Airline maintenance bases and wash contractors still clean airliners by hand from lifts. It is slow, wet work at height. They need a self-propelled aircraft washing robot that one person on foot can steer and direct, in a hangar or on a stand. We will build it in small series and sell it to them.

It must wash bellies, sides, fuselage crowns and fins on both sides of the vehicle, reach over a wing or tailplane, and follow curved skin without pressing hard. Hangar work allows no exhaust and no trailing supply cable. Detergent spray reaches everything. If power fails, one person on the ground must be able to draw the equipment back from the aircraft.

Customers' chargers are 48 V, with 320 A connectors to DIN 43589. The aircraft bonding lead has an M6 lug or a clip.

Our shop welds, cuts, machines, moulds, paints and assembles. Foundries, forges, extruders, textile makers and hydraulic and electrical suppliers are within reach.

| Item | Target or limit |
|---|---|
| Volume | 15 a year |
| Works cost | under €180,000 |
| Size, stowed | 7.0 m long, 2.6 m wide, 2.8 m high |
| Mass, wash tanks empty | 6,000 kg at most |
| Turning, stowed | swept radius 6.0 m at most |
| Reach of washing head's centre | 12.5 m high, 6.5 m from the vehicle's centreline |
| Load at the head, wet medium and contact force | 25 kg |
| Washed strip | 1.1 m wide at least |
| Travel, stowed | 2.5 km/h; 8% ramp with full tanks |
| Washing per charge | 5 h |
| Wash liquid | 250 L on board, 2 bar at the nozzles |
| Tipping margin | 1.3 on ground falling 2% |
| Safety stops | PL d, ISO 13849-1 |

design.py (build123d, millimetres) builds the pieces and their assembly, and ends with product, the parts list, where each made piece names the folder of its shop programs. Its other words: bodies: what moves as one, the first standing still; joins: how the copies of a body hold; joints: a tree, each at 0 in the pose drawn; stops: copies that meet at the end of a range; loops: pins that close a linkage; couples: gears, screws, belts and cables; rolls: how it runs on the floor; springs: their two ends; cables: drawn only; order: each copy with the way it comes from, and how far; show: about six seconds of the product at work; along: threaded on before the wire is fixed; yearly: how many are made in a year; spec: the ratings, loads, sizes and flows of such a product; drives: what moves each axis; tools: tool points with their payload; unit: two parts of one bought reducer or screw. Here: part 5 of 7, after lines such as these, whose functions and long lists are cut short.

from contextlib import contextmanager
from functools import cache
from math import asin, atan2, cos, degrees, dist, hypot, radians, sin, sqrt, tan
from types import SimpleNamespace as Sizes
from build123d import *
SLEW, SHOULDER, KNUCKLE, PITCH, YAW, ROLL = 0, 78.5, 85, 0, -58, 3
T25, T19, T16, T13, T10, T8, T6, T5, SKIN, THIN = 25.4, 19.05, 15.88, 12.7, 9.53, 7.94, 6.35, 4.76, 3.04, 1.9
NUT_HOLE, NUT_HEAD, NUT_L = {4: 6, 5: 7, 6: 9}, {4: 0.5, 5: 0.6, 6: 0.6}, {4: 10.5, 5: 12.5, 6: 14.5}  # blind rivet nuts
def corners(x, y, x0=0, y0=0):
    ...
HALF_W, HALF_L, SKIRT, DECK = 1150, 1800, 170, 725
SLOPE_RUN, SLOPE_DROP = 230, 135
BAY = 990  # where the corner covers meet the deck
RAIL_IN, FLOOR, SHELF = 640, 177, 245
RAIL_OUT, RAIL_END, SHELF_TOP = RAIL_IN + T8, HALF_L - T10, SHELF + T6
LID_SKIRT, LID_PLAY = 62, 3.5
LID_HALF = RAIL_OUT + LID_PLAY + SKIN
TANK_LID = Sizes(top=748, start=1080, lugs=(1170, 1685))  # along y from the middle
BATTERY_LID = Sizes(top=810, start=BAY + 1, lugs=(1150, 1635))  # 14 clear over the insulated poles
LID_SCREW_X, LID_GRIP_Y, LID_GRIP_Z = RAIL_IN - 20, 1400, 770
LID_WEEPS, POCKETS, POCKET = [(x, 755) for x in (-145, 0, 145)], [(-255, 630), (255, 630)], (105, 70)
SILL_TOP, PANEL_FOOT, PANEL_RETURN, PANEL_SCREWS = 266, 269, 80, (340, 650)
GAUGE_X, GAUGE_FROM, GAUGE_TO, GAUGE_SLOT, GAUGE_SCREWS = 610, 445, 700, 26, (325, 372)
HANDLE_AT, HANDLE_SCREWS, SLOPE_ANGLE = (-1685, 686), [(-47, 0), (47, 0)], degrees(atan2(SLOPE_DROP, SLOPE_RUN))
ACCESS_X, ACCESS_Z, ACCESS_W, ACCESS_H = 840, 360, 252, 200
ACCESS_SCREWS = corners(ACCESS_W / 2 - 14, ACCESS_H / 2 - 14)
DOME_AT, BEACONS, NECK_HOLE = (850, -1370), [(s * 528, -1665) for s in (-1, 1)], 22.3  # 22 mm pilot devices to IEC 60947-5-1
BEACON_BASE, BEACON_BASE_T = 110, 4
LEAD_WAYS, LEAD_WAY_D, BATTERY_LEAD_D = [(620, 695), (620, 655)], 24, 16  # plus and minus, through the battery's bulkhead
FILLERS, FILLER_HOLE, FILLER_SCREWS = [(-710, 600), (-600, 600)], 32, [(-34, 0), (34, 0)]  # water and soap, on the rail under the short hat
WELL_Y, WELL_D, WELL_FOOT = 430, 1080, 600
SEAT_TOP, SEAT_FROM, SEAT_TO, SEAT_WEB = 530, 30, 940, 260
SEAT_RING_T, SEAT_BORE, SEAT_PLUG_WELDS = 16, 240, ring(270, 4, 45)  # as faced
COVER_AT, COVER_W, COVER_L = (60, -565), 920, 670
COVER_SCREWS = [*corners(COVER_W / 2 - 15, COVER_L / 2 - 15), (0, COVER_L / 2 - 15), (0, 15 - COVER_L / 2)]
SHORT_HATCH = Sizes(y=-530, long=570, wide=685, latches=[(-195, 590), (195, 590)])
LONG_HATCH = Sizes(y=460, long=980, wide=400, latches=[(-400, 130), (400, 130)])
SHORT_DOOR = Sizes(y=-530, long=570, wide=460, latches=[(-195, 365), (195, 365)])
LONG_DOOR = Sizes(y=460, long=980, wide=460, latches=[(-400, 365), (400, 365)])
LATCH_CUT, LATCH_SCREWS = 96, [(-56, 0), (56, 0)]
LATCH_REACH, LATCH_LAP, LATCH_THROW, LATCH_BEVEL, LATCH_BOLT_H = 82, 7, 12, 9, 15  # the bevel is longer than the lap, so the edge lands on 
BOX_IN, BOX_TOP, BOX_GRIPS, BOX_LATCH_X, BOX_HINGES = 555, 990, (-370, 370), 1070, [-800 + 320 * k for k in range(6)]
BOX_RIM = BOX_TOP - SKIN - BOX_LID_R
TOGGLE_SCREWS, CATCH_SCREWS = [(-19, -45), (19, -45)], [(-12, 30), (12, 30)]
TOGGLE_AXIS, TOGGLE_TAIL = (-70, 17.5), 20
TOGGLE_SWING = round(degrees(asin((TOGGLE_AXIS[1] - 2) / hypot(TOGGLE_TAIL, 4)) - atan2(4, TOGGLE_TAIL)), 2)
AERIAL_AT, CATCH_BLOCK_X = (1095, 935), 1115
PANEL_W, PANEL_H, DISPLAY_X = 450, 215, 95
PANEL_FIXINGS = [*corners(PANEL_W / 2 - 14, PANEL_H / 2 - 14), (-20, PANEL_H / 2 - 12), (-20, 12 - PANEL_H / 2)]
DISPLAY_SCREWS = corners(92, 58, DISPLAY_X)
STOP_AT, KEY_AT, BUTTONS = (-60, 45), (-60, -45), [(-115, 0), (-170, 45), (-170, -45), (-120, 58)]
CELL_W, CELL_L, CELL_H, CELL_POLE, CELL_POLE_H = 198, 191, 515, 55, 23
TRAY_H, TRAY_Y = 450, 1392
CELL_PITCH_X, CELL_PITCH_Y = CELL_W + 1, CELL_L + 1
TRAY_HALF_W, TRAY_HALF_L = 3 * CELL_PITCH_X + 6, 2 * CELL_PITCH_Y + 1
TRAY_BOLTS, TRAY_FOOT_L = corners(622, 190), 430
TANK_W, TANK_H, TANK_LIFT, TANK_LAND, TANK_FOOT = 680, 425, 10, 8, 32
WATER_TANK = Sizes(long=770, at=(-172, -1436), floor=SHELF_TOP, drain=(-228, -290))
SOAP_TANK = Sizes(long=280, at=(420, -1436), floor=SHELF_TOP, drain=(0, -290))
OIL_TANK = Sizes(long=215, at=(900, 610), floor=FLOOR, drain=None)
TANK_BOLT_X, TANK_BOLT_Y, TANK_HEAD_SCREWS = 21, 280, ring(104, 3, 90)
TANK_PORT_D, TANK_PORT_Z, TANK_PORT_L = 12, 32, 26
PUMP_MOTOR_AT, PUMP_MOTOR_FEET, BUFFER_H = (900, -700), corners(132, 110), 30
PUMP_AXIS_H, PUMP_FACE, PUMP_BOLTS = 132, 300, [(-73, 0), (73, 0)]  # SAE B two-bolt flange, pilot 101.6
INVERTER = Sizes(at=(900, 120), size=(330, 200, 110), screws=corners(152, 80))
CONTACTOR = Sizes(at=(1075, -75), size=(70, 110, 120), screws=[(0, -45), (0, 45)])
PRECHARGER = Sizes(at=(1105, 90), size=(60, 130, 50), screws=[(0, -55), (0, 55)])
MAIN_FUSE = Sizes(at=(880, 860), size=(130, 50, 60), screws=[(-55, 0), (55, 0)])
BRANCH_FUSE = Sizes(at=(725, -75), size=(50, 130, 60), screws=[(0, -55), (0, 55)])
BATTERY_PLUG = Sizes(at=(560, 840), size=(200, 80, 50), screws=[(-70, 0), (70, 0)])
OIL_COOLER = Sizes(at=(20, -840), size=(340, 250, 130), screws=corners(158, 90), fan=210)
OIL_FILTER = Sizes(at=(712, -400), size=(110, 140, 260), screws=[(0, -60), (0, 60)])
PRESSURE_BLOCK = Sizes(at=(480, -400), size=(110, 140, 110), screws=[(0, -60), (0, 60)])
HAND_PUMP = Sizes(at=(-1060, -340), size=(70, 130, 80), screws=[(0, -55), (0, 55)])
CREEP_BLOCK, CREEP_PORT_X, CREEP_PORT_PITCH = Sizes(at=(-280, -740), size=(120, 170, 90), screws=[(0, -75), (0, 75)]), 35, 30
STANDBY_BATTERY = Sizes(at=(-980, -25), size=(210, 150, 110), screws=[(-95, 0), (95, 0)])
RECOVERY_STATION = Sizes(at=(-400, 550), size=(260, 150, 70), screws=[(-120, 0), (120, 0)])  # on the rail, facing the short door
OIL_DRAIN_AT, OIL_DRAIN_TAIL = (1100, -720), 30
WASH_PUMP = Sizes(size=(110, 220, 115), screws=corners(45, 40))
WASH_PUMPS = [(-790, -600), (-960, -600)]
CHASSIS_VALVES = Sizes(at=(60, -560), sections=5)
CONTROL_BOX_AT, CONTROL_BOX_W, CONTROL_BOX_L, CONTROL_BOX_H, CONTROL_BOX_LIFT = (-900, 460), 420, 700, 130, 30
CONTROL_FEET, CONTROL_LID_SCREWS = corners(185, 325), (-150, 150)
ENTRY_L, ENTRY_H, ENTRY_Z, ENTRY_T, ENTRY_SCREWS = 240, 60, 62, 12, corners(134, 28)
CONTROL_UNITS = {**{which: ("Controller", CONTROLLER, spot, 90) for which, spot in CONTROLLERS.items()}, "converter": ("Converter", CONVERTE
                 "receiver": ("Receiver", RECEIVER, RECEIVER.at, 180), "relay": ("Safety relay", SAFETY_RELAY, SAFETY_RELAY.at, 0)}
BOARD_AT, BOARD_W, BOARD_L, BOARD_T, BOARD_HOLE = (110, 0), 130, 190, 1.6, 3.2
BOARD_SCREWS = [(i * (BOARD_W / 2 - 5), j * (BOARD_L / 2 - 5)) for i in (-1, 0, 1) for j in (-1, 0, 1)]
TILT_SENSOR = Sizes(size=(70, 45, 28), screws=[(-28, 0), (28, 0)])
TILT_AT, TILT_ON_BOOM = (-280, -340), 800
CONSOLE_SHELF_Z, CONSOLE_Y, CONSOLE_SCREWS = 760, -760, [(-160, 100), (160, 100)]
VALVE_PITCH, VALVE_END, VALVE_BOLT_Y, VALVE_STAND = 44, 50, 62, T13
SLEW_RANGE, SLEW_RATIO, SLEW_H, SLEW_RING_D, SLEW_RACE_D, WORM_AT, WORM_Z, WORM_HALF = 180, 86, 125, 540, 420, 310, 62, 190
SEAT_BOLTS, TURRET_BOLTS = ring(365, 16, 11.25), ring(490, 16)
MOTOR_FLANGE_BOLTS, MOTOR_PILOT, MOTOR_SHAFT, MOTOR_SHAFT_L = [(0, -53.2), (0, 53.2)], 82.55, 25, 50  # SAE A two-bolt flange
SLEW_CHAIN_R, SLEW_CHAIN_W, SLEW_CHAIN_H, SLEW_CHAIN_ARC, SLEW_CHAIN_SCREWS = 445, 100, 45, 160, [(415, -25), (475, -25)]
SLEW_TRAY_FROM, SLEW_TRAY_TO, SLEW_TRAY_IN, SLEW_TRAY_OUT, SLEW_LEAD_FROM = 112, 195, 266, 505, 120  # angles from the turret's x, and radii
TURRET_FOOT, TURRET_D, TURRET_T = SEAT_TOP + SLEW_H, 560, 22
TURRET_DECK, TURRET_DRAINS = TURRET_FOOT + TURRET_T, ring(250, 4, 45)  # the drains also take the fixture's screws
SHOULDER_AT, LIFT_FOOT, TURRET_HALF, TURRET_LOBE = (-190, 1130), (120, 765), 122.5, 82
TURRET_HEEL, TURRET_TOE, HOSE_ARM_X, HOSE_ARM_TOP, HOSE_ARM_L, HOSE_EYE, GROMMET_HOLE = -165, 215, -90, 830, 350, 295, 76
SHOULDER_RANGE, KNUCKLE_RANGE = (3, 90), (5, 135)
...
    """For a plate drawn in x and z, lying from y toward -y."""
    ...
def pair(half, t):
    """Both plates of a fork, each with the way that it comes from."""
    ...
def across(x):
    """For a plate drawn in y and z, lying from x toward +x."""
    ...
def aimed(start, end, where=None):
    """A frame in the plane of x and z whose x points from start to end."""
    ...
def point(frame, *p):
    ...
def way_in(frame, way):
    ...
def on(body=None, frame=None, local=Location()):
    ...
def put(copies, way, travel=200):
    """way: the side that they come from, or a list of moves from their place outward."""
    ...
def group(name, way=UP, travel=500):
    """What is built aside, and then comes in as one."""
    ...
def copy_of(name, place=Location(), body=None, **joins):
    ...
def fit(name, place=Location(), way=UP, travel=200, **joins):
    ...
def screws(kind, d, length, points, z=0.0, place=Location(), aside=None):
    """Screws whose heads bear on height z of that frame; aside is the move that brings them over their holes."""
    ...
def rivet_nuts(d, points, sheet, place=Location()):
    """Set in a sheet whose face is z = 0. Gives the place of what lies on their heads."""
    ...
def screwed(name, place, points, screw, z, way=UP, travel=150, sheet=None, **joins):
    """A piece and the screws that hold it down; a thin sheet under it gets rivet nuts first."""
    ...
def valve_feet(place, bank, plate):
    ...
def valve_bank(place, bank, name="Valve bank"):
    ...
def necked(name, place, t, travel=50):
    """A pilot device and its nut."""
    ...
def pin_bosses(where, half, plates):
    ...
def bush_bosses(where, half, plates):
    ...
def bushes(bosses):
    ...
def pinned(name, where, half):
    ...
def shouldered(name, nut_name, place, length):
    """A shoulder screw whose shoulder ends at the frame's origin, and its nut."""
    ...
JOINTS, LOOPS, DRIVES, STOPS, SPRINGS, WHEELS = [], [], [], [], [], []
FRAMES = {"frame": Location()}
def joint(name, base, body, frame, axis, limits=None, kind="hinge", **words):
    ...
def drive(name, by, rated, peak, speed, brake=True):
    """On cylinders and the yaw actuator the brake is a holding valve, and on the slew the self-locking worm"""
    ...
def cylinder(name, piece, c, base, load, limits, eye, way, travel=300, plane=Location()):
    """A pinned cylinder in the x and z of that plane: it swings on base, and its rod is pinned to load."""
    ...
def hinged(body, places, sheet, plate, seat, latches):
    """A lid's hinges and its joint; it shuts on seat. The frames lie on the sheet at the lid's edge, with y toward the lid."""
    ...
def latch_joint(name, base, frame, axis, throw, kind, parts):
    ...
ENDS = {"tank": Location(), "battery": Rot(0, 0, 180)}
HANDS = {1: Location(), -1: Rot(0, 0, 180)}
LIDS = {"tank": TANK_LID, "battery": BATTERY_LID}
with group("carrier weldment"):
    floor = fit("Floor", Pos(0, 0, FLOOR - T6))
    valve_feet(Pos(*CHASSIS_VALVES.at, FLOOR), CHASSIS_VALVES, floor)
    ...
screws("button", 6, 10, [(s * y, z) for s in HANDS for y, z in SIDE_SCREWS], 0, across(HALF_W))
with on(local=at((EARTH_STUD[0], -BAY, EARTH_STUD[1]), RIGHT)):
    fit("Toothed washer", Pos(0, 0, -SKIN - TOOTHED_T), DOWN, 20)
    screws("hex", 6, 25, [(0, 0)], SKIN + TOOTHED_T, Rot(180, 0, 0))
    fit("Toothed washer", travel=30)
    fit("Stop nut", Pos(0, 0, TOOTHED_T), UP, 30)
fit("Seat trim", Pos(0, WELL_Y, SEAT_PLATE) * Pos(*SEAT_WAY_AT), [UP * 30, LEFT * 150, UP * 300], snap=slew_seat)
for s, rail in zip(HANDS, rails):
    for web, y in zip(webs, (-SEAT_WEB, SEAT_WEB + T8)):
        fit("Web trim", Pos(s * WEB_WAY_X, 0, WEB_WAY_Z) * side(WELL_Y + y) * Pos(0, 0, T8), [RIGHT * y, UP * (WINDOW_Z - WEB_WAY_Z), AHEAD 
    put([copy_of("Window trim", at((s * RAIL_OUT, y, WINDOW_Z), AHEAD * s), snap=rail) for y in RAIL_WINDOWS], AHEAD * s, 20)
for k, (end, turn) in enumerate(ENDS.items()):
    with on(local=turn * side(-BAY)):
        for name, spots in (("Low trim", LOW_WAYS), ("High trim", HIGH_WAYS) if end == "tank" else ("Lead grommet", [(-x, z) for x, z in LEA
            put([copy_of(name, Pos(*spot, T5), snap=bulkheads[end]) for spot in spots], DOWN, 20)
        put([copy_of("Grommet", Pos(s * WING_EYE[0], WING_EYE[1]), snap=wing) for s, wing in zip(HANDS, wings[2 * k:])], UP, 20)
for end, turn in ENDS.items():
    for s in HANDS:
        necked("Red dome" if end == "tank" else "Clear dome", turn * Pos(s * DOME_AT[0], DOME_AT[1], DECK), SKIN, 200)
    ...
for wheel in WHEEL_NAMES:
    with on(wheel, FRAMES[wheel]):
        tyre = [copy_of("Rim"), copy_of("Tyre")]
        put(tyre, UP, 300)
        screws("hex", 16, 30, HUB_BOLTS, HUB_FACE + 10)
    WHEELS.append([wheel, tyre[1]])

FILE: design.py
for end, turn in ENDS.items():
    with on(local=turn):
        with group(f"{end} panel", RIGHT, 200):
            panel = fit(f"{end.capitalize()} panel")
            for spot in POCKETS if end == "battery" else ():
                fit("Pocket grip", side(-HALF_L) * Pos(*spot), RIGHT, 30, glue=panel)
            for x in (-GAUGE_X, GAUGE_X) if end == "tank" else ():
                fit("Level gauge", Pos(x, SKIN - HALF_L), LEFT, 100)
                screws("button", 5, 10, [(x, z) for z in GAUGE_SCREWS], 0, side(-HALF_L))
        for s in HANDS:
            screws("button", 6, 10, [(PANEL_RETURN - 20 - HALF_L, -s * z) for z in PANEL_SCREWS], 0, at((s * (RAIL_IN - SKIN), 0, 0), BACK * s))
            screwed("Access plate", at((s * ACCESS_X, -HALF_L, ACCESS_Z), RIGHT), ACCESS_SCREWS, ("button", 6, 16), THIN, sheet=hoods[end, s])

with on(local=rivet_nuts(5, PANEL_FIXINGS, hoods["tank", 1], Location(SLOPE))) as CORNER_PANEL:
    with group("corner panel", UP, 120):
        fit("Panel plate")
        fit("Display", Pos(DISPLAY_X, 0, SKIN), UP, 80)
        screws("button", 4, 10, [(x, -y) for x, y in DISPLAY_SCREWS], 0, Rot(180, 0, 0))
        fit("Stop legend", Pos(*STOP_AT, SKIN), UP, 20)
        necked("Stop button", Pos(*STOP_AT, SKIN + 1), SKIN + 1)
        necked("Key switch", Pos(*KEY_AT, SKIN), SKIN)
        for spot in BUTTONS:
            necked("Push button", Pos(*spot, SKIN), SKIN)
    screws("button", 5, 16, PANEL_FIXINGS, SKIN)
for s in HANDS:
    with on(local=at((s * RAIL_OUT, *HANDLE_AT), AHEAD * s, (0, SLOPE_RUN, SLOPE_DROP))):
        fit("Bow handle", Location(), [UP * 5, LEFT * s * 200])
        screws("button", 6, 12, HANDLE_SCREWS, 5, aside=LEFT * s * 200)

for name, tank in (("Water", WATER_TANK), ("Soap", SOAP_TANK), ("Oil", OIL_TANK)):
    with on(local=Pos(*tank.at, tank.floor)):
        with group(f"{name} tank", UP, 850):
            shell = fit(f"{name} tank shell", Pos(0, 0, TANK_LIFT))
            tank_ends = []
            for s, hand in HANDS.items():
                ported = not tank.drain or s * tank.at[0] > 0  # a wash tank's outer end feeds its level gauge
                tank_ends.append(fit("Tank end" if ported else "Blind tank end", hand * Pos(tank.long / 2, 0), AHEAD * s, weld=shell))
                if ported:
                    fit("Tank cock", at((s * (tank.long / 2 + THIN), 0, TANK_PORT_Z), AHEAD * s, LEFT * s), AHEAD * s, 30, weld=tank_ends[-1])
            if tank.drain:
                fit("Drain cock", at((*tank.drain, TANK_LIFT), DOWN), DOWN, 30, weld=shell)
            tank_lid = fit(f"{name} tank top", Pos(0, 0, TANK_LIFT + TANK_H), weld=[shell, *tank_ends])
            screwed("Oil tank head" if tank is OIL_TANK else "Tank head", Pos(0, 220, TANK_LIFT + TANK_H + THIN), TANK_HEAD_SCREWS, ("button", 4, 16), 4, travel=450, sheet=tank_lid)
    screws("socket", 6, 8, tank_bolts(tank), tank.floor + THIN)
for y, z in FILLERS:
    screwed("Fill coupling", at((-RAIL_OUT, y, z), BACK), FILLER_SCREWS, ("socket", 6, 12), 5, travel=60)

with on(local=Pos(0, TRAY_Y, SHELF_TOP)) as BATTERY:
    with group("battery tray", UP, 700):
        battery_tray = fit("Battery tray")
        for s, hand in HANDS.items():
            fit("Tray end", hand * across(TRAY_HALF_W - 5), AHEAD * s, weld=battery_tray)
    screws("socket", 6, 10, TRAY_BOLTS, SKIN)
    CELLS = [((2.5 - column) * CELL_PITCH_X * (-1) ** row, (row - 1.5) * CELL_PITCH_Y) for row in range(4) for column in range(6)]
    put([copy_of("Cell", Pos(*spot, SKIN) * Rot(0, 0, 180 * (k // 6)), rests=battery_tray) for k, spot in enumerate(CELLS)], UP, 650)

with on(local=Pos(*PUMP_MOTOR_AT, FLOOR)):
    put([copy_of("Rubber mount", Pos(*spot)) for spot in PUMP_MOTOR_FEET], UP, 15)
    with on(local=Pos(0, 0, BUFFER_H)) as POWER_UNIT:
        with group("power unit", UP, 850):
            fit("Pump motor")
            screwed("Oil pump", at((0, PUMP_FACE, PUMP_AXIS_H), LEFT, BACK), PUMP_BOLTS, ("hex", 12, 35), 14)
        screws("hex", 6, 20, PUMP_MOTOR_FEET, 10)
for name, unit in (("Inverter", INVERTER), ("Contactor", CONTACTOR), ("Precharger", PRECHARGER), ("Branch fuse", BRANCH_FUSE), ("Oil filter", OIL_FILTER)):
    screwed(name, Pos(*unit.at, FLOOR), unit.screws, ("socket", 6, 12), 5, travel=850)
screwed("Pressure block", Pos(*PRESSURE_BLOCK.at, FLOOR), PRESSURE_BLOCK.screws, ("socket", 6, 12), 5, [UP * 50, BACK * 100, UP * 550])
screwed("Hand pump", Pos(*HAND_PUMP.at, FLOOR), HAND_PUMP.screws, ("socket", 6, 12), 5, [UP * 50, RIGHT * 50, BACK * 200])
with on(local=Pos(*STANDBY_BATTERY.at, FLOOR)):
    fit("Standby battery", Location(), [UP * 80, LEFT * 300, BACK * 400])
    screws("socket", 6, 12, STANDBY_BATTERY.screws, 5, aside=UP * 600 + LEFT * 400)
STATION = at((-RAIL_OUT, *RECOVERY_STATION.at), BACK, RIGHT)
screwed("Recovery station", STATION, RECOVERY_STATION.screws, ("socket", 6, 12), 5, [UP * 60, AHEAD * 40, LEFT * 300])
screwed("Creep block", Pos(*CREEP_BLOCK.at, FLOOR), CREEP_BLOCK.screws, ("socket", 6, 12), 5, [UP * 200, AHEAD * 100, UP * 400])
fit("Oil drain", at((*OIL_DRAIN_AT, FLOOR - T6), DOWN), DOWN, OIL_DRAIN_TAIL + 5)
with on(local=Pos(*OIL_COOLER.at, FLOOR)):
    fit("Oil cooler", Location(), [UP * 200, LEFT * 200, UP * 400])
    screws("socket", 6, 12, OIL_COOLER.screws, 5, aside=UP * 300 + LEFT * 100)
PLUG, FUSE = (Pos(0, *unit.at) * across(BOX_IN + SKIN) for unit in (BATTERY_PLUG, MAIN_FUSE))
for name, unit, frame in (("Battery plug", BATTERY_PLUG, PLUG), ("Main fuse", MAIN_FUSE, FUSE)):
    with on(local=frame):
        fit(name, Location(), [UP * 5, LEFT * 250])
        screws("button", 5, 12, unit.screws, SKIN, Rot(180, 0, 0))
for spot in WASH_PUMPS:
    screwed("Wash pump", Pos(*spot, FLOOR), WASH_PUMP.screws, ("socket", 6, 12), 5, travel=600)
valve_bank(Pos(*CHASSIS_VALVES.at, FLOOR), CHASSIS_VALVES)
screwed("Tilt sensor", Pos(*TILT_AT, FLOOR), TILT_SENSOR.screws, ("socket", 5, 10), 5, travel=600)

with on(local=Pos(*CONTROL_BOX_AT, FLOOR)):
    put([copy_of("Rubber mount", Pos(*spot)) for spot in CONTROL_FEET], [UP * 80, BACK * 530])
    with on(local=Pos(0, 0, CONTROL_BOX_LIFT)) as CONTROL_BOX:
        with group("control box", [UP * 80, BACK * 530]):
            control_box = fit("Control box")
            control_ends = [fit("Control end", side(s * CONTROL_BOX_L / 2 + SKIN * (s < 0)), LEFT * s, 30, weld=control_box) for s in HANDS]
            with on(local=Pos(0, 0, ENTRY_Z) * across(CONTROL_BOX_W / 2)) as ENTRY:
                fit("Entry plate", travel=20)
                screws("button", 5, 10, ENTRY_SCREWS, SKIN, Rot(180, 0, 0))
            lid_spots = [(x, 0) for x in CONTROL_LID_SCREWS]
            lid_seats = [rivet_nuts(5, lid_spots, plate, at((0, s * CONTROL_BOX_L / 2, CONTROL_BOX_H - 15), LEFT * s)) for s, plate in zip(HANDS, control_ends)]
            for name, unit, spot, angle in CONTROL_UNITS.values():
                screwed(name, Pos(*spot, SKIN) * Rot(0, 0, angle), unit.screws, ("socket", 5, 20), 5, sheet=control_box)
            with on(local=Pos(*BOARD_AT)):
                put([copy_of("Standoff", Pos(*spot, SKIN)) for spot in BOARD_SCREWS], UP, 150)
                screws("button", 3, 6, BOARD_SCREWS, 0, Rot(180, 0, 0))
                screwed("Relay board", Pos(0, 0, SKIN + POST_L), BOARD_SCREWS, ("button", 3, 6), BOARD_T)
        for foot in CONTROL_FEET:
            screws("socket", 6, 12, [foot], SKIN, aside=UP * 600 - Vector(foot) * 0.3)
        with group("control lid", [UP * 60, BACK * 520]):
            control_lid = fit("Control lid", Pos(0, 0, CONTROL_BOX_H + 2 * THIN))
            fit("Control seal", Pos(0, 0, CONTROL_BOX_H), DOWN, 50, glue=control_lid)
        for seat in lid_seats:
            screws("button", 5, 16, lid_spots, THIN, seat)
with on(local=Pos(BOX_IN + SKIN + NUT_HEAD[5], CONSOLE_Y, CONSOLE_SHELF_Z)):
    with group("console shelf", UP, 300):
        console_shelf = fit("Console shelf")
        seat = rivet_nuts(5, CONSOLE_SCREWS, console_shelf, at((0, 0, 0), BACK, RIGHT))
    screws("button", 5, 16, CONSOLE_SCREWS, SKIN, seat)
    fit("Radio console", Pos(125, 0, THIN), travel=300, rests=console_shelf)

with on(local=Pos(0, WELL_Y, SEAT_TOP)) as SEAT:
    WORM = Pos(0, -WORM_AT, WORM_Z) * at((0, 0, 0), AHEAD)
    with group("slewing drive", UP, 300):
        slew_drive = [copy_of("Slew housing"), copy_of("Slew ring", Rot(0, 0, SLEW - 90), "turret"), copy_of("Slew motor", WORM * Pos(0, 0, WORM_HALF)), copy_of("Slew worm", WORM, "slew worm")]
        put(slew_drive, UP)
        screwed("Slew encoder", WORM * at((0, 0, -WORM_HALF), DOWN), ENCODER_SCREWS, ("socket", 5, 16), 5)
    screws("socket", 16, 140, SEAT_BOLTS, 100)
    screwed("Slew chain", Pos(0, 0, -SEAT_RING_T), SLEW_CHAIN_SCREWS, ("socket", 6, 20), 6, travel=270)

for name, hatch in (("Short hatch", SHORT_HATCH), ("Long hatch", LONG_HATCH), ("Short door", SHORT_DOOR), ("Long door", LONG_DOOR)):
    with on(local=Location(hatch_plane(hatch))):
        body = name.lower()
        bolts = {f"{body} bolt {k + 1}": spot for k, spot in enumerate(hatch.latches)}
        with on(body), group(body, [RIGHT * LATCH_THROW, UP * 100]):
            plate = fit(name)
            for bolt, spot in bolts.items():
                with on(local=Pos(*spot)) as frame:
                    bolts[bolt] = frame, [copy_of("Paddle latch"), copy_of("Latch bolt", body=bolt)]
                    put(bolts[bolt][1], DOWN, 30)
                    screws("button", 5, 10, LATCH_SCREWS, SKIN)
        hinged(body, [Pos(x, 0) for x in hinge_spots(hatch)], deck, plate, [plate, deck], dict.fromkeys(bolts, LATCH_THROW))
        for bolt, (frame, parts) in bolts.items():
            latch_joint(bolt, body, frame, RIGHT, LATCH_THROW, "slide", parts)
screwed("Centre cover", Pos(*COVER_AT, DECK), COVER_SCREWS, ("button", 6, 20), SKIN, sheet=deck)

for end, turn in ENDS.items():
    with on(local=turn * Pos(0, 0, LIDS[end].top)):
        for x, y in lid_screws(LIDS[end]):
            rivet_nuts(6, [(x, y)], lugs[end, 1 if x > 0 else -1, -y], Pos(0, 0, -SKIN - NUT_HEAD[6]))
        with group(f"{end} lid", UP, 100):
            plate = fit(f"{end.capitalize()} lid", Pos(0, lid_middle(LIDS[end])))
            if end == "tank":
                for spot in BEACONS:
                    fit("Beacon base", Pos(*spot) * Rot(0, 0, 45), UP, 20)
                    necked("Beacon", Pos(*spot, BEACON_BASE_T), SKIN + BEACON_BASE_T)
            else:
                for s in HANDS:
                    fit("Lid rib", Pos(0, s * CELL_PITCH_Y - TRAY_Y, -SKIN), DOWN, 100, weld=plate)
                for s in HANDS:
                    with on(local=at((s * LID_HALF, -LID_GRIP_Y, LID_GRIP_Z - BATTERY_LID.top), AHEAD * s)):
                        fit("Bow handle", travel=30)
                        screws("button", 6, 16, HANDLE_SCREWS, SKIN, Rot(180, 0, 0))
                        put([copy_of("Stop nut", Pos(*spot, 5) * Rot(0, 0, 30)) for spot in HANDLE_SCREWS], UP, 15)
        if end == "tank":
            screws("button", 6, 20, lid_screws(TANK_LID))
        else:
            put([copy_of("Lid knob", Pos(*spot)) for spot in lid_screws(BATTERY_LID)], UP, 25)
TOGGLES = {f"toggle {k + 1}": at((BOX_LATCH_X, s * BAY, BOX_LID_EDGE), LEFT * s, BACK * s) for k, s in enumerate(HANDS)}
with on("box lid"), group("box lid", UP, 100):
    box_lid = fit("Box lid", Pos(BOX_LID_X, 0, BOX_TOP))
    seal = fit("Lid seal", Pos(0, 0, BOX_RIM), DOWN, 80, glue=box_lid)
    necked("Aerial", Pos(*AERIAL_AT, BOX_TOP), SKIN, 80)
    for y in BOX_GRIPS:
        screwed("Lid pull", Pos(CATCH_BLOCK_X, y, BOX_TOP), CATCH_BLOCK_SCREWS, ("button", 5, 20), 6, sheet=box_lid)
    for place in TOGGLES.values():
        with on(local=place * Pos(0, 0, LID_PLAY + SKIN)):
            fit("Catch plate", travel=30)
            screws("button", 4, 12, [(x, -y) for x, y in CATCH_SCREWS], SKIN, Rot(180, 0, 0))
            put([copy_of("Catch nut", Pos(*spot, 2)) for spot in CATCH_SCREWS], UP, 12)
hinged("box lid", [at((BOX_IN, y, BOX_LID_EDGE), BACK, RIGHT) for y in BOX_HINGES], box_wall, box_lid, [seal, box_sides[0]], dict.fromkeys(TOGGLES, TOGGLE_SWING))
for name, place in TOGGLES.items():
    with on(local=rivet_nuts(4, TOGGLE_SCREWS, box_wall, place)) as frame:
        parts = [copy_of("Toggle latch"), copy_of("Toggle lever", body=name)]
        put(parts, UP, 40)
        screws("button", 4, 12, TOGGLE_SCREWS, 2)
        latch_joint(name, "frame", frame * Pos(0, *TOGGLE_AXIS), AHEAD, TOGGLE_SWING, "hinge", parts)

# The arm's frames. Each joint has its whole range, but not all together: with empty tanks the carrier tips at 46 kN m about the slew axis
# over the battery end, and 54 aside. The safety controller works the moment out twice, from the lift cylinder's pressures and from the joints' sensors.
#   At 30 kN m, payload included and at any slew, it bars outward moves: that is 1.5 against tipping, and 29.4 kN on a wheel. At 33 it opens the stop circuit.
#   It holds each pose to the same limit with the outer stages taken as drawn in, so that drawing in never tips it. 14 m up and 7.7 m out asks 27.
#   The arm leaves its folded pose only on floors within 2 degrees of level; at the limit the machine stands on 6.
#   Only with the arm folded does it energise the creep block for 3 km/h. Otherwise the carrier is held to 1 km/h, and every stop runs out
#   over the block's reliefs in 0.4 s, before the brakes fall in: 3.8 kN or 11 kN m at most, against a reserve of 16. All its motion is 210 J, where tipping takes 890.
#   Toward the battery end it lets the carrier travel so with 22 kN m at most, which raises that reserve to 24: 1.33 against tipping in a stop on ground falling 2%.
# Ranges here stand alone
TURRET = Pos(0, WELL_Y) * Rot(0, 0, SLEW - 90)
INNER_BOOM = TURRET * Pos(SHOULDER_AT[0], 0, SHOULDER_AT[1]) * Rot(0, -SHOULDER, 0)
OUTER_BOOM = INNER_BOOM * Pos(KNUCKLE_AT[0], 0, KNUCKLE_AT[1]) * Rot(0, 0, 180) * Rot(0, -KNUCKLE, 0)
BRACKET = OUTER_BOOM * Pos(PITCH_AT[0], 0, PITCH_AT[1]) * Rot(0, -PITCH, 0)
CAGE = BRACKET * Pos(YAW_AT[0], 0, YAW_AT[1]) * Rot(0, 0, YAW)
YOKE = CAGE * Pos(ROLL_AT, 0) * Rot(ROLL, 0, 0)

with on("turret", TURRET):
    joint("slew", "frame", "turret", TURRET, UP, (-SLEW_RANGE / 2 - SLEW, SLEW_RANGE / 2 - SLEW))
    joint("slew worm", "frame", "slew worm", SEAT * WORM, UP)
    drive("slew", slew_drive[2:], 5000, 8000, 5)
    with group("turret"):
        base = fit("Turret base", Pos(0, 0, TURRET_FOOT))
        cheeks = [fit("Turret cheek", place, weld=base) for place, _ in pair(TURRET_HALF, T16)]
        fit("Turret back", Pos(0, 0, TURRET_DECK) * across(TURRET_HEEL + 10), BACK, weld=[base, *cheeks])
        for spot in (SHOULDER_AT, LIFT_FOOT):
            pin_bosses(spot, TURRET_HALF, cheeks)
        fit("Turret lug", Pos(0, 0, TURRET_DECK - T19), BACK, 100, weld=base)
        fit("Slew tray", Pos(0, 0, TURRET_DECK), BACK, 200, weld=base)
        with on(local=Pos(HOSE_ARM_X, TURRET_HALF + T16, HOSE_ARM_TOP)):
            fit("Grommet", Pos(0, HOSE_EYE), UP, 20, snap=fit("Hose arm", Location(), LEFT, weld=cheeks[0]))
    screws("hex", 16, 50, TURRET_BOLTS, TURRET_DECK)
    screwed("Slew chain lead", Pos(0, 0, TURRET_DECK + T6) * Rot(0, 0, SLEW_LEAD_FROM), SLEW_CHAIN_SCREWS, ("socket", 6, 12), 6, travel=80)

GUIDES = {"first": Pos(INNER.ends[1] + DRIVER - CHAIN_REACH, -INNER_GUIDE_Y, INNER_GUIDE_Z),
          "second": Pos(INNER.ends[1] + DRIVER, INNER_GUIDE_Y, INNER_GUIDE_Z),
          "outer": Pos(TIP_FROM + DRIVER - CHAIN_REACH, OUTER_GUIDE_Y, OUTER_GUIDE_Z)}


def guide_feet(guide, s, stations, tube, name="Guide foot", depth=FOOT_DEPTH):
    """s: the side of the boom on which the guide lies."""
    for x in stations:
        for _, z in STRAP_SCREWS[::2]:
            fit(name, GUIDES[guide] * Pos(x, -s * (GUIDE_W / 2 + T5 + depth / 2), z) * HANDS[s] * Pos(-STRAP_W / 2, 0), LEFT * s, 80, weld=tube)


def chain_driver(guide, s, plate):
    fit("Chain driver", GUIDES[guide] * Pos(CHAIN_REACH - DRIVER / 2, -s * DRIVER_FROM, CHAIN_TOP + DRIVER / 2) * Rot(0, 0, 90 * s), LEFT * s, 100, weld=plate)


def chain_guide(guide, s, size, length, stations, held, lead_body):
    with on(local=GUIDES[guide]) as FRAMES[guide]:
        with group(f"{guide} guide", LEFT * s, 300):
            trays = [fit(f"{size} tray"), fit(f"{size} tray", Pos(0, 0, GUIDE_H) * Rot(180, 0, 0))]
            for x in stations:
                fit("Guide strap", Pos(x, 0) * side(-s * GUIDE_W / 2 + T5 * (s < 0)), RIGHT * s, 50, weld=trays)
            for x in (30 - length, -0.72 * length):
                fit("Guide tie", Pos(x, 0) * side(s * GUIDE_W / 2 + SKIN * (s > 0)), LEFT * s, 50, weld=trays)
            if guide == "second":
                for _, z in STRAP_SCREWS[::2]:
                    with on(local=at((stations[-1], -GUIDE_W / 2 - T5, z), RIGHT)):
                        fit("Guide shoe", travel=50)
                        screws("hex", 6, 25, [(x, 0) for x, _ in STRAP_SCREWS[:2]], T5, Rot(180, 0, 0))
        for x in held:
            screws("hex", 6, 12, [(x + u, -s * z) for u, z in STRAP_SCREWS], 0, at((0, -s * GUIDE_W / 2, 0), LEFT * s))
        put([copy_of(f"{size} chain loop"), copy_of(f"{size} chain lead", body=lead_body)], BACK, length + 300)
        screws("button", 6, 8, CHAIN_FOOT_SCREWS, 0, Rot(180, 0, 0))
        with on(lead_body):
            screws("button", 6, 10, [(CHAIN_REACH - DRIVER / 2, y * CHAIN_SCREW_Y) for y in (-1, 1)], 5 - CHAIN_TOP, Rot(180, 0, 0))


def boom_section(boom, k, prefix):
    level = ("base", "middle", "end")[k]
    tube = fit(f"{prefix} {level} section", Pos(boom.starts[k], 0, boom.mid))
    plate = fit(f"{prefix} end plate" if k == 2 else f"{prefix} {level} collar", Pos(0, 0, boom.mid) * across(boom.ends[k] - COLLAR_T), AHEAD, 50, weld=tube)
    if not k:
        fit(f"{prefix} barrel rest", Pos(0, boom.ram_y, boom.mid + boom.h / 2) * across(boom.ends[0] - boom.stroke - 100), weld=tube)
    return tube, plate


def tail_pads(boom, k):
    for out, offset in pad_spots(boom, k):
        fit("Tail pad", Pos(0, 0, boom.mid) * at(on_wall(boom, k, boom.starts[k] + TAIL_SET, out, offset), out), out, 20)


def mouth_pads(boom, k):
    for out, offset in pad_spots(boom, k + 1):
        with on(local=Pos(0, 0, boom.mid) * at(on_wall(boom, k, boom.ends[k] - PAD_SET, out, offset), out)):
            with group(f"mouth pad {len(PLACES.get('Mouth pad', [])) + 1}", [AHEAD * (PAD_SET + PAD_L / 2 + 0.5), UP * 200]):
                pad = fit("Mouth pad", Pos(0, 0, -boom.wall - SHIM_T) * Rot(180, 0, 0))
                put([copy_of("Pad insert", Pos(x, 0, -boom.wall - SHIM_T - T5), glue=pad) for x in PAD_SCREWS], UP, 10)
                fit("Pad shim", Pos(0, 0, -boom.wall - SHIM_T), UP, 10)
            screws("button", 6, 2 * boom.wall, [(x, 0) for x in PAD_SCREWS])


def ram_lugs(boom, prefix, name, where, tube):
    plate = fit(f"{prefix} saddle", Pos(where[0] + SADDLE_SHIFT, 0, boom.mid - boom.h / 2), DOWN, weld=tube)
    for place, way in pair(boom.w / 2, T5):
        fit("Saddle cheek", Pos(where[0] + SADDLE_SHIFT, 0, boom.mid - boom.h / 2) * place, way, 50, weld=[tube, plate])
    pin_bosses(where, LUG_HALF, [fit(name, Pos(where[0], 0, where[1]) * place, DOWN, weld=plate) for place, _ in pair(LUG_HALF, T13)])


def telescope(boom, prefix, cylinders, bodies, rated, peak):
    for k, piece in enumerate(cylinders):
        name = f"{prefix.lower()} stage {k + 1}"
        with on(bodies[k], local=Pos(boom.ends[k] - COLLAR_T, boom.ram_y * (1 - 2 * k), boom.ram_z)) as FRAMES[name]:
            parts = [copy_of(f"{piece} barrel"), copy_of(f"{piece} rod", body=bodies[k + 1])]
            put(parts, [BACK * (RAM_STUD_L + 3), UP * 200])
            screws("hex", 10, 35, corners(boom.bolts, boom.bolts), COLLAR_T, across(0))
            with on(bodies[k + 1]):
                fit("Rod nut", across(boom.ends[k + 1] - boom.ends[k] + COLLAR_T), AHEAD, 35)
        joint(name, bodies[k], bodies[k + 1], HERE.frame, AHEAD, (0, boom.stroke), "slide")
        STOPS.extend({"joint": name, "at": end, "between": parts} for end in (0, boom.stroke))
        drive(name, parts, rated, peak, 100)


with on("inner boom", INNER_BOOM):
    joint("shoulder", "turret", "inner boom", INNER_BOOM, RIGHT, [a - SHOULDER for a in SHOULDER_RANGE])
    with group("inner boom", AHEAD):
        tube, _ = boom_section(INNER, 0, "Inner")
        cheeks = [fit("Root cheek", place, way, weld=tube) for place, way in pair(INNER.w / 2, T13)]
        fit("Root cap", Location(), BACK, 500, weld=[tube, *cheeks])
        bosses = bush_bosses((0, 0), TURRET_HALF - END_PLAY, cheeks)
        ram_lugs(INNER, "Inner", "Lift lug", LIFT_EYE, tube)
        INNER_BANK_SEAT = at((INNER_VALVES.x, INNER.w / 2, INNER.mid), LEFT)
        valve_feet(INNER_BANK_SEAT, INNER_VALVES, tube)
        guide_feet("first", -1, SHORT_STRAPS, tube)
        fit("Guide rail", Pos(GUIDE_RAIL_FROM, (INNER.w + GUIDE_RAIL_W) / 2, INNER_GUIDE_Z + (STRAP_SCREWS[0][1] + STRAP_SCREWS[2][1]) / 2), LEFT, weld=tube)
        bushes(bosses)
        with on("inner middle"), group("inner middle", AHEAD, 3200):
            tube, plate = boom_section(INNER, 1, "Inner")
            guide_feet("second", 1, LONG_STRAPS[:1], tube, "Deep guide foot", DEEP_FOOT)
            chain_driver("first", -1, plate)
            with on("head"), group("head", AHEAD, 3300):
                tube, plate = boom_section(INNER, 2, "Inner")
                cheeks = [fit("Head cheek", place, way, weld=plate) for place, way in pair(HEAD_HALF, T13)]
                fit("Head web", Pos(HEAD_FROM, 0, HEAD_WEB_Z), weld=[plate, *cheeks])
                fit("Head back", Location(), DOWN, 500, weld=[plate, *cheeks])
                for spot in (KNUCKLE_AT, HEAD_PIN):
                    pin_bosses(spot, HEAD_HALF, cheeks)
                chain_driver("second", 1, cheeks[0])
                for way in (LEFT, RIGHT):
                    screwed("Hand cover", at(way * (HEAD_HALF + T13) + (HAND_HOLE_AT[0], 0, HAND_HOLE_AT[1]), way), HAND_COVER_SCREWS, ("button", 6, 12), SKIN, travel=30)
                tail_pads(INNER, 2)
                holder = screwed("Hose holder", HOSE_PLATE, HOSE_PLATE_SCREWS, ("hex", 6, 12), T5)
                with on(local=HOSE_PLATE * at(HOLDER_EYE, AHEAD)):
                    fit("Grommet", Location(), UP, 20, snap=holder)
            tail_pads(INNER, 1)
        mouth_pads(INNER, 0)
        with on("inner middle"):
            mouth_pads(INNER, 1)
        # Port reliefs at 100 bar out and 180 bar in give 31 and 33 kN; weight and pad friction ask 24
        telescope(INNER, "Inner", ("Inner", "Inner"), ("inner boom", "inner middle", "head"), 26000, 31000)
        screwed("Boom cover", Pos(BOOM_COVER_X, 0, INNER_HIGH), BOOM_COVER_SCREWS, ("button", 6, 8), SKIN, travel=30)
        chain_guide("first", -1, "Short", SHORT_GUIDE, SHORT_STRAPS, SHORT_STRAPS, "inner middle")
        with on("inner middle"):
            chain_guide("second", 1, "Long", LONG_GUIDE, LONG_STRAPS, LONG_STRAPS[:1], "head")
        valve_bank(INNER_BANK_SEAT, INNER_VALVES)
        screwed("Tilt sensor", at((TILT_ON_BOOM, -INNER.w / 2, INNER.mid + 90), RIGHT), TILT_SENSOR.screws, ("socket", 5, 10), 5)
with on("turret", TURRET):
    pinned("Turret pin", SHOULDER_AT, TURRET_HALF)
    # Rated where it is weakest: upright, it pulls 242 kN at 210 bar on a lever of 291, against 46 kN m of weight, start and back pressure.
    # Its port relief holds the push to 246 kN at 160 bar: 71 kN m upright, 103 or more up to 50 degrees. A cylinder keeps this up for good.
    drive("shoulder", cylinder("lift", "Lift", LIFT_RAM, "turret", "inner boom", SHOULDER_RANGE, lift_eye, [AHEAD * 300, UP * 60, AHEAD * 1500]), 70000, 70000, 3)
    pinned("Turret pin", LIFT_FOOT, TURRET_HALF)
with on("inner boom", INNER_BOOM):
    pinned("Lug pin", LIFT_EYE, LUG_HALF)

with on("outer boom", OUTER_BOOM):
    # With the inner boom up, the head would fold into the carrier, so the controller lowers that boom first
    joint("knuckle", "head", "outer boom", OUTER_BOOM, RIGHT, [a - KNUCKLE for a in KNUCKLE_RANGE], after={"shoulder": SHOULDER_RANGE[0] - SHOULDER})
    with group("outer boom", UP):
        tube, _ = boom_section(OUTER, 0, "Outer")
        doubler = fit("Outer doubler", Pos(0, 0, OUTER_LOW), DOWN, weld=tube)
        cheeks = [fit("Outer cheek", place, way, weld=[tube, doubler]) for place, way in pair(OUTER.w / 2, T13)]
        fit("Outer back", Location(), BACK, 500, weld=[tube, *cheeks])
        bosses = [b for spot in ((0, 0), LINK_PIN) for b in bush_bosses(spot, HEAD_HALF - END_PLAY, cheeks)]
        ram_lugs(OUTER, "Outer", "Knuckle lug", RAM_PIN, tube)
        fit("Valve plate", at((OUTER_VALVES.x, -OUTER.w / 2, OUTER.mid), RIGHT), RIGHT, weld=tube)
        OUTER_FEET = (-830, -2300)
        guide_feet("outer", 1, OUTER_FEET, tube)
        bushes(bosses)
        with on("outer middle"), group("outer middle", AHEAD, 3100):
            boom_section(OUTER, 1, "Outer")
            with on("tip"), group("tip", AHEAD, 3200):
                tube, plate = boom_section(OUTER, 2, "Outer")
                cheeks = [fit("Tip cheek", place, way, weld=plate) for place, way in pair(TIP_HALF, T10)]
                fit("Tip top", Pos(TIP_FROM, 0, TIP_HIGH - 6 - T5), weld=cheeks)
                chain_driver("outer", 1, plate)
                tail_pads(OUTER, 2)
            tail_pads(OUTER, 1)
        mouth_pads(OUTER, 0)
        with on("outer middle"):
            mouth_pads(OUTER, 1)
        # Port reliefs at 100 bar out and 180 bar in give 19.6 and 20.9 kN; level and run out, the pads ask 15 kN dry, and half that greased
        telescope(OUTER, "Outer", ("Outer", "Tip"), ("outer boom", "outer middle", "tip"), 15000, 19000)
        chain_guide("outer", 1, "Long", LONG_GUIDE, LONG_STRAPS, OUTER_FEET, "tip")
        with on("outer middle"):
            with group("chain trough", [DOWN * 45, LEFT * 300]):
                trough = fit("Chain trough", Pos(OUTER.ends[1], OUTER_GUIDE_Y, TROUGH_Z))
                fit("Trough bracket", across(OUTER.ends[1]), DOWN, 50, weld=trough)
            screws("hex", 8, 25, TROUGH_BOLTS, T10, across(OUTER.ends[1]))
        screwed("Tilt sensor", at((TILT_ON_BOOM, OUTER.w / 2, OUTER.mid + 70), LEFT), TILT_SENSOR.screws, ("socket", 5, 10), 5)
        with on(local=at((0, -OUTER.w / 2, OUTER.mid), RIGHT)) as OUTER_SIDE:
            valve_bank(Pos(OUTER_VALVES.x, 0), OUTER_VALVES, "Long valve bank")
            with group("oil pipes", UP, 100):
                clamps = [copy_of("Pipe clamp", Pos(x, 0)) for x in PIPE_CLAMPS]
                put(clamps, UP, 50)
                pipes = [copy_of("Oil pipe", at((PIPE_FROM + x, y, PIPE_STAND), AHEAD), clamp=clamps) for x, y in zip(PIPE_SHIFTS, PIPE_LEVELS)]
                put(pipes, AHEAD, PIPE_TO - PIPE_FROM)
                for end, way in ((PIPE_FROM, BACK), (PIPE_TO, AHEAD)):  # each nut drives a cutting ring into its pipe
                    put([copy_of("Pipe union", at((end + x, y, PIPE_STAND), way), crimp=pipe) for x, y, pipe in zip(PIPE_SHIFTS, PIPE_LEVELS, pipes)], way, 30)
            screws("socket", 5, 40, [(x, y) for x in PIPE_CLAMPS for y in PIPE_CLAMP_SCREWS], 2 * PIPE_STAND - 5)
    with on("head", INNER_BOOM):
        pinned("Head pin", KNUCKLE_AT, HEAD_HALF)

    LINK_JOINT = link_joint(KNUCKLE)
    with on("short link", local=aimed(head_pin(KNUCKLE), LINK_JOINT)) as short_link:
        with group("short link", [AHEAD * 250, LEFT * 600]):
            web = fit("Link web", Pos(SHORT_LINK / 2, 0, -T13 / 2))
            plates = [fit("Short link", place, way, weld=web) for place, way in pair(SHORT_LINK_HALF, T16)]
            bushes([b for x in (0, SHORT_LINK) for b in bush_bosses((x, 0), HEAD_HALF - END_PLAY, plates)])
    with on("head", INNER_BOOM):
        pinned("Head pin", HEAD_PIN, HEAD_HALF)
    # Rated where it is weakest: 258 kN at 210 bar on a lever of 138 at 135 degrees (232 at 85), against 28 kN m with the boom level and run out
    drive("knuckle", cylinder("knuckle", "Knuckle", KNUCKLE_RAM, "outer boom", "long link", KNUCKLE_RANGE, link_joint, [DOWN * 300]), 35000, 35000, 4)
    pinned("Lug pin", RAM_PIN, LUG_HALF)
    with on("long link", local=aimed(LINK_PIN, LINK_JOINT)) as long_link:
        for (place, way), s in zip(pair(HEAD_HALF + 6, T16), HANDS):
            with group(f"long link {1 if s > 0 else 2}", way, 100):
                plate = fit("Long link", place)
                for x in (0, LONG_LINK):
                    fit("Pin boss", at((x, s * HEAD_HALF, 0), way), way, 40, weld=plate)
        for x in (0, LONG_LINK):
            pinned("Head pin", (x, 0), HEAD_HALF)

    def link_swing(start, shift):
        angles = [degrees(atan2(link_joint(a)[1] - start(a)[1], link_joint(a)[0] - start(a)[0])) + shift * a for a in (*KNUCKLE_RANGE, KNUCKLE)]
        return sorted(a - angles[2] for a in angles[:2])
    joint("short link", "head", "short link", short_link, RIGHT, link_swing(head_pin, 1))
    joint("long link", "outer boom", "long link", long_link, RIGHT, link_swing(lambda a: LINK_PIN, 0))
    LOOPS.append({"between": ["short link", "long link"], "at": point(long_link, LONG_LINK, 0, 0), "axis": way_in(long_link, RIGHT)})

with on("bracket", BRACKET):
    joint("pitch", "tip", "bracket", BRACKET, RIGHT, [a - PITCH for a in PITCH_RANGE])
    with group("pitch bracket", AHEAD, 150):
        face = fit("Bracket face", Pos(0, 0, YAW_AT[1]) * across(BRACKET_FACE))
        cheeks = [fit("Bracket cheek", place, BACK, weld=face) for place, _ in pair(BRACKET_HALF, T13)]
        tube = fit("Pivot tube", at((0, -WRIST_HALF, 0), LEFT), LEFT, 100, weld=cheeks)
        for s in HANDS:
            fit("Wrist bush", at((0, s * (WRIST_HALF - 20), 0), LEFT * s), LEFT * s, 30, press=tube)
    with on("tip", OUTER_BOOM):
        shouldered("Tip pin", "Wrist nut", at((PITCH_AT[0], TIP_HALF + T10, PITCH_AT[1]), RIGHT), 100)
        drive("pitch", cylinder("pitch", "Pitch", PITCH_RAM, "tip", "bracket", PITCH_RANGE, pitch_eye, DOWN), 2500, 3900, 10)
        shouldered("Tip pin", "Wrist nut", at((PITCH_RAM_FOOT[0], TIP_HALF + T10, PITCH_RAM_FOOT[1]), RIGHT), 100)
    shouldered("Bracket pin", "Wrist nut", at((0, BRACKET_HALF + T13, -PITCH_LEVER), RIGHT), 60)
    with on(local=Pos(YAW_AT[0], 0, YAW_AT[1])):
        yaw_actuator = [copy_of("Yaw housing"), copy_of("Yaw shaft", Rot(0, 0, YAW), "cage")]
        put(yaw_actuator, AHEAD, 100)
        screws("hex", 12, 35, YAW_FOOT_BOLTS, 0, at((-YAW_FOOT - T13, 0, 0), BACK))

with on("cage", CAGE):
    joint("yaw", "bracket", "cage", CAGE, UP, (-YAW_RANGE / 2 - YAW, YAW_RANGE / 2 - YAW))
    drive("yaw", yaw_actuator, 1500, 1700, 15)
    with group("cage", AHEAD, 200):
        end_plate = fit("Cage end", across(CAGE_END))
        plates = [fit("Cage plate", Pos(0, 0, z), way, weld=end_plate) for z, way in ((CAGE_IN, UP), (-CAGE_IN - T10, DOWN))]
        for place, way in pair(CAGE_HALF_W, T5):
            fit("Cage side", Pos(CAGE_SIDE_FROM + CAGE_SIDE_L / 2, 0) * place, way, weld=plates)
    for way, plate in zip((UP, DOWN), plates):
        with on(local=at((0, 0, 0), way)):
            fit("Yaw shim", Pos(0, 0, CAGE_HALF_H), LEFT * way.Z, 150)
            put([copy_of("Yaw dowel", Pos(*spot, CAGE_IN + T10 - YAW_DOWEL_L), press=plate) for spot in YAW_DOWELS], UP, YAW_DOWEL_L + 2)
            screws("hex", 10, 25, YAW_FLANGE_BOLTS, CAGE_IN + T10)
    roll_drive = [copy_of("Roll drive"), copy_of("Roll flange", Pos(ROLL_AT, 0) * Rot(ROLL, 0, 0), "yoke")]
    put(roll_drive, AHEAD, 400)
    screws("hex", 10, 25, ROLL_BOLTS, 15, across(ROLL_SEAT))

with on("yoke", YOKE):
    joint("head roll", "cage", "yoke", YOKE, AHEAD, (-ROLL_RANGE / 2 - ROLL, ROLL_RANGE / 2 - ROLL))
    drive("head roll", roll_drive, 600, 900, 20)
    with group("yoke beam", AHEAD, 100):
        beam = fit("Yoke beam", Pos(BEAM_X, -BEAM_HALF) * Rot(0, 0, 90))
        fit("Yoke flange", across(0), BACK, weld=beam)
        for place, way in pair(BEAM_HALF, T10):
            fit("Beam end", ARM_FRAME * place, way, weld=beam)
    screws("hex", 8, 25, YOKE_BOLTS, 16, at((0, 0, 0), BACK))
    for name, s in (("Head module", 1), ("Brush valve", -1)):
        screwed(name, at((T10, s * HEAD_BOX_Y, 0), BACK, RIGHT), HEAD_BOX.screws, ("socket", 5, 10), 5)
    with on(local=at((T10 + BEAM_W, 0, 0), AHEAD)):
        with group("spray bar", UP, 100):
            bar = fit("Spray bar", at((0, 0, SPRAY_STAND), AHEAD, UP))
            for x in sorted(SPRAY_CLAMPS, key=abs):
                fit("Bar clamp", Pos(x, 0), BACK if x < 0 else AHEAD, SPRAY_L / 2 + 30, clamp=bar)
            put([copy_of("Nozzle", Pos(x, 0, SPRAY_STAND + SPRAY_D / 2)) for x in NOZZLES], UP, 20)
            for name, way in (("Bar cap", AHEAD), ("Bar inlet", BACK)):
                fit(name, at(way * (SPRAY_L / 2) + UP * SPRAY_STAND, way), way, 30, crimp=bar)  # its nut swages a ferrule on to the tube
        screws("socket", 5, 40, [(x, y) for x in SPRAY_CLAMPS for y in SPRAY_CLAMP_SCREWS], 2 * SPRAY_STAND - 5)

    with on(local=ARM_FRAME * at((0, 0, 0), RIGHT)) as BRUSH:
        with on(local=Pos(0, 0, YOKE_HALF)):
            with group("motor arm", UP, 100):
                fit("Motor arm")
                brush_motor = [copy_of("Brush motor", Pos(0, 0, SKIN)), copy_of("Motor shaft", Pos(0, 0, SKIN), "brush")]
                put(brush_motor, UP, 200)
                screws("hex", 12, 20, MOTOR_FLANGE_BOLTS, 0, Rot(180, 0, 0))
            screws("hex", 8, 12, ARM_BOLTS, SKIN)
        with on("brush"):
            with group("brush", [DOWN * 48, AHEAD * 900]):
                core = fit("Brush core")
                for way in (UP, DOWN):
                    fit("Brush hub", at(way * HUB_FROM, way), way, 50, weld=core)
                for way in (UP, DOWN):
                    screwed("Drive hub", at(way * HUB_FROM, way), HUB_BOLT_RING, ("socket", 8, 25), HUB_FLANGE_T, travel=50)
                with group("brush cloth", UP, CORE_L):
                    backing = fit("Brush backing", clamp=core)  # a sleeve, pulled on and held by a band at each end
                    for k in range(FLAP_COUNT):
                        with on(local=Rot(0, 0, 360 * k / FLAP_COUNT)):
                            fit("Brush flap", Location(), AHEAD, 600, sew=backing)
                for way in (UP, DOWN):
                    fit("Cloth band", at(way * (BRUSH_W / 2 + 11), way), way, 60, clamp=backing)
            screws("set", 8, 12, [(0, 0)], MOTOR_SHAFT / 2 - 0.01 + 12, at((0, 0, HUB_FROM + HUB_SET_SCREW), BACK))
        with on(local=at((0, 0, -YOKE_HALF), DOWN)):
            with group("bearing arm", UP, 100):
                fit("Bearing arm")
                put([copy_of(f"Bearing {part}", Pos(0, 0, SKIN), body) for part, body in (("housing", "yoke"), ("outer ring", "yoke"), ("inner ring", "brush"))], UP, 150)
                screws("hex", 14, 35, BEARING_BOLTS, 0, Rot(180, 0, 0))
                put([copy_of("Bearing nut", Pos(*spot, SKIN + UCFL_G)) for spot in BEARING_BOLTS], UP, 30)
            screws("hex", 8, 12, ARM_BOLTS, SKIN)
            with on("brush"):
                fit("Stub axle", Pos(0, 0, HUB_FROM - YOKE_HALF), UP, 170)
                screws("set", 8, 12, [(0, 0)], MOTOR_SHAFT / 2 - 0.01 + 12, at((0, 0, HUB_FROM + HUB_SET_SCREW - YOKE_HALF), BACK))
        for way in (UP, DOWN):
            with on(local=at(way * (YOKE_HALF + ARM_DEPTH), way)):
                fit("Side bumper", travel=60)
                screws("hex", 6, 12, BUMPER_SCREWS, SKIN, Rot(180, 0, 0))
        joint("brush", "yoke", "brush", BRUSH, UP)
        drive("brush", brush_motor, 150, 190, 6 * BRUSH_RPM, brake=False)  # the brush valve lets it have 140 of its 175 bar

    for k, y in enumerate(PROBES):
        probe = f"probe {k + 1}"
        with on(local=Pos(PROBE_AT[0], y, PROBE_AT[1])) as pivot:
            web, half = -BEAM_H / 2 - PROBE_AT[1] - SKIN, PROBE_HALF + SKIN
            with group(f"{probe} bracket", DOWN, 60):
                bracket = fit("Probe bracket")
                for s, plate in zip(HANDS, (bracket, fit("Probe cheek", side(-PROBE_HALF), RIGHT, 30, weld=bracket))):
                    fit("Probe bush", at((0, s * PROBE_HALF, 0), LEFT * s), [RIGHT * s * 5, DOWN * 60], press=plate)
                screws("socket", 6, 12, [(PROBE_SPRING_X, 0)], -web, Rot(180, 0, 0))  # its head centres the spring
                fit("Stop nut", Pos(PROBE_SPRING_X, 0, web + SKIN), UP, 15)
            screws("socket", 5, 8, [(x - PROBE_AT[0], 0) for x in PROBE_SCREWS], -web, Rot(180, 0, 0))
            spring = fit("Probe spring", Pos(PROBE_SPRING_X, 0, PROBE_BAR / 2), DOWN, 120)
            with on(probe):
                with group(f"{probe} rocker", DOWN, 80):
                    rocker = fit("Probe rocker")
                    screws("socket", 6, 10, [(PROBE_SPRING_X, 0)], PROBE_BAR / 2)
                    with on(local=Pos(HOOP_X, 0, PROBE_BAR / 2)):
                        hoop = fit("Probe hoop", Location(), DOWN, 120, clamp=rocker)
                        fit("Hoop plug", Location(), UP, 20, press=hoop)
                        fit("Hoop cap", at(hoop_path() @ 1, hoop_path() % 1, LEFT), hoop_path() % 1, 20, press=hoop)
                    fit("Hoop pin", at((HOOP_X, PROBE_BAR / 2, 0), RIGHT), RIGHT, 40, press=rocker)
                    screws("socket", 6, 30, [(PINCH_X, 0)], PROBE_BAR / 2, side(0))
                with group(f"{probe} axle", LEFT, 60):
                    axle_pin = fit("Probe axle", at((0, -half, 0), LEFT))
                    fit("Probe magnet", at((0, half + 2, 0), LEFT), LEFT, 10, glue=axle_pin)
                screws("set", 6, 10, [(0, 0)], PROBE_AXLE / 2 - 0.01 + 10, Rot(180, 0, 0))
            stop = shouldered("Probe stop", "Stop nut", at((PROBE_STOP_AT[0], -half, PROBE_STOP_AT[1]), LEFT), 40)
            screwed("Probe sensor", at((0, half, 0), LEFT), PROBE_SENSOR_SCREWS, ("socket", 3, 8), 4, travel=20)
            joint(probe, "yoke", probe, pivot, RIGHT, (0, PROBE_SWING))
            STOPS.extend({"joint": probe, "at": a, "between": [rocker, stop]} for a in (0, PROBE_SWING))
            SPRINGS.append({"copy": spring, "from": ["yoke", point(pivot, PROBE_SPRING_X, 0, web)], "to": [probe, point(pivot, PROBE_SPRING_X, 0, PROBE_BAR / 2)]})


# Hoses and cables
#
# 48 V: 24 cells in series, main fuse of 300 A, battery plug, contactor, inverter (280 A at most, 95 mm2), pump motor (three phases of 70 mm2).
#   The precharger, on the branch fuse, bridges the open contactor with 10 ohm (4.8 A) and lets its coil pull in once the inverter's link is at 90%, in about 0.5 s.
#   Its relay lives on the coil's rail, so a stop opens both.
# 24 V, 25 A, of which 19.3 are drawn at most: the converter, on the branch fuse of 20 A, floats the standby battery (1 A) and supplies the relay board, each through 2.5 mm2. The board fuses each rail:
#   with the key, 4.3 A on 7.5: controllers, safety relay, receiver, display, lamps, beacons, sensors, the banks' logic, the head module and, from the safety controller, the creep block;
#   through the safety relay's first path, 3.2 A on 5: contactor coil, dump valve and the chassis bank's solenoids;
#   through its second path, 4.6 A on 7.5: the solenoids of the inner bank, the outer bank and the brush valve;
#   through a relay each, driven by the main controller, on 5 A: water pump or soap pump (2.9 A), and cooler fan (3.3 A).
# Stop circuit: the stop button, the receiver and the safety controller (load moment, safety edges) each hold two channels of the safety relay.
#   When one opens, the pump stops, the pressure block dumps, the holding valves close, the spring brakes fall in and the wash pumps are switched off.
#   Nothing starts again until the reset button is pressed, and only if the contactor's mirror contact shows it open.
# Recovery, 24 V, 2 A from the standby battery: behind the short door, one hand works the hand pump and the other the keyed recovery station. Its own lead of 16 cores
#   goes straight to the solenoids of the inner and the outer bank, past the main battery, the bus, the controllers and the stop circuit. Its buttons draw in each of the
#   four stages and turn pitch, yaw and roll both ways; the last folds the knuckle, through the stages' four end switches in series. None runs a boom out or lowers the shoulder.
#   Its switch slews both ways, by a lead of 3 cores straight to the slew's solenoids on the chassis bank.
# CAN: the board joins both controllers, the receiver, the chassis bank (five cores) and the arm (six cores: inner bank, outer bank,
#   slip ring, head module, brush valve). The banks read the booms' stroke, pressure and tilt sensors; the head module reads three probe sensors (5 V)
#   and two safety edges. The inverter, the display and the carrier's sensors hang on the controllers' second ports.
#   The bus ends in 120 ohm on the board and in the head module.
# Oil, 210 bar: pump, pressure block, chassis bank (both axles through the creep block, two steering cylinders, slew), inner bank (lift, two telescope stages),
#   outer bank (knuckle, two telescope stages, pitch, yaw, roll), rotary union, brush valve (brush motor); back through cooler and filter to the tank.
#   A load-sense line runs back the same way to the pump's regulator. The brakes of the wheel motors and the roll drive are lifted by their own work ports.
#   The hoses are compact half-bend types: the pressure line bears a radius of 70, the return line 75, and the chains give them 85 or more.

CABLES = []
HOSE, WASH_HOSE, LEAD, PLUS_LEAD = "black rubber", "#1b2a4a rubber", "#232527 plastic", "#b3261e plastic"


def via(body, frame, *corners, shift=(0, 0, 0)):
    return [(body, (frame * Pos(Vector(c) + Vector(shift))).position) for c in corners]


def fixed(*corners, frame=Location(), shift=(0, 0, 0)):
    return via("frame", frame, *corners, shift=shift)


def lay(d, finish, *legs, r=0):
    """A line through the corners of its legs, each rounded with radius r, or four diameters, as far as its neighbours leave room."""
    stations = [s for leg in legs for s in leg]
    runs = [b - a for (_, a), (_, b) in zip(stations, stations[1:])]
    cuts = [0, *((r or 4 * d) * tan(radians(before.get_angle(after)) / 2) for before, after in zip(runs, runs[1:])), 0]
    shares = [min(1, run.length / (a + b + 0.1)) for run, a, b in zip(runs, cuts, cuts[1:])]
    through = [(*stations[0], runs[0])]
    for k, ((body, corner), before, after) in enumerate(zip(stations[1:], runs, runs[1:])):
        cut = cuts[k + 1] * min(shares[k:k + 2])
        for spot, way in ((corner - before.normalized() * cut, before), (corner + after.normalized() * cut, after)):
            if min((spot - other).length for other in (through[-1][1], stations[-1][1])) > 3:
                through.append((body, spot, way))
    through.append((*stations[-1], runs[-1]))
    CABLES.append({"d": d, "finish": finish, "through": [[body, [round(v, 1) + 0.0 for v in spot], [round(v, 3) + 0.0 for v in way.normalized()]] for body, spot, way in through]})


def on_bank(bank, section, *corners):
    return via(bank.body, bank.frame, *corners, shift=((section - (bank.sections - 1) / 2) * VALVE_PITCH, 0, 0))


def work_port(bank, section, port, high=70):
    """Out of a valve bank, square to its foot."""
    return on_bank(bank, section, *((0, 25 * (2 * port - 1), z) for z in (125, 125 + high)))


def bank_socket(bank, section, s, out=60):
    return on_bank(bank, section, (0, s * 125, 62), (0, s * (125 + out), 62))


def end_port(bank, end, y, z=50, out=100):
    x = bank.sections * VALVE_PITCH / 2 + VALVE_END - 4
    return via(bank.body, bank.frame, (end * x, y, z), (end * (x + out), y, z))


def plug(body, frame, unit, k, count, out=40):
    """Out of socket k of a cased unit."""
    x, y, h = unit.size
    half_x, half_y = (x / 2 - 22, y / 2) if x > y else (x / 2, y / 2 - 22)
    spot = (k - (count - 1) / 2) * min(34, 2 * half_x / count)
    return via(body, frame, (spot, -half_y - 14, h / 2), (spot, -half_y - 14 - out, h / 2))


def on_unit(unit, *corners):
    """Places on a unit that stands on the floor."""
    return fixed(*corners, frame=Pos(*unit.at, FLOOR))


def ram_port(name, c, port, out=50):
    x = c.closed - c.nose - 18 if port else c.neck + 27
    return via(f"{name} barrel", FRAMES[f"{name} barrel"], (x, 0, -c.barrel / 2 - 12), (x, 0, -c.barrel / 2 - 12 - out))


def ram_socket(name, c, socket, out=55):
    return via(f"{name} barrel", FRAMES[f"{name} barrel"], *((c.sockets[socket], 0, -c.barrel / 2 - 12 - z) for z in (0, out)))


CHASSIS_BANK = Sizes(body="frame", frame=Pos(*CHASSIS_VALVES.at, FLOOR + VALVE_STAND), sections=CHASSIS_VALVES.sections)
INNER_BANK = Sizes(body="inner boom", frame=INNER_BOOM * INNER_BANK_SEAT * Pos(0, 0, VALVE_STAND), sections=INNER_VALVES.sections)
OUTER_BANK = Sizes(body="outer boom", frame=OUTER_SIDE * Pos(OUTER_VALVES.x, 0, VALVE_STAND), sections=OUTER_VALVES.sections)
BRUSH_VALVE, HEAD_MODULE = (YOKE * at((T10, s * HEAD_BOX_Y, 0), BACK, RIGHT) for s in (-1, 1))
INVERTER_FRAME = Pos(*INVERTER.at, FLOOR)

# Battery and pump motor
POLE_Z = SKIN + CELL_H + 8.5
for k, (a, b) in enumerate(zip(CELLS, CELLS[1:])):
    way = CELL_POLE * (-1) ** (k // 6 + 1)
    start, end = Vector(a[0] + way, a[1], POLE_Z), Vector(b[0] + (way if k % 6 == 5 else -way), b[1], POLE_Z)
    lay(BATTERY_LEAD_D, LEAD, fixed(start + (end - start).normalized() * 13, end - (end - start).normalized() * 13, frame=BATTERY))


def from_pole(cell, way, *onward):
    """Over the tray's rim, along the rail and through its grommet."""
    (x, y), (lane, z) = cell, way
    return [*fixed((x + CELL_POLE + 13, y, POLE_Z + 6), (lane + 2, y + 8, POLE_Z + 16), frame=BATTERY), *fixed(*((lane, v, z) for v in onward))]


def plug_mouth(end, level, out=90):
    return fixed(*((end * (BATTERY_PLUG.size[0] / 2 + u), level, 25) for u in (0, out)), frame=PLUG)


lay(BATTERY_LEAD_D, PLUS_LEAD, from_pole(CELLS[0], LEAD_WAYS[0], BAY + 42, 905), fixed((25, -90, 30), (25, -MAIN_FUSE.size[1] / 2, 30), frame=FUSE))
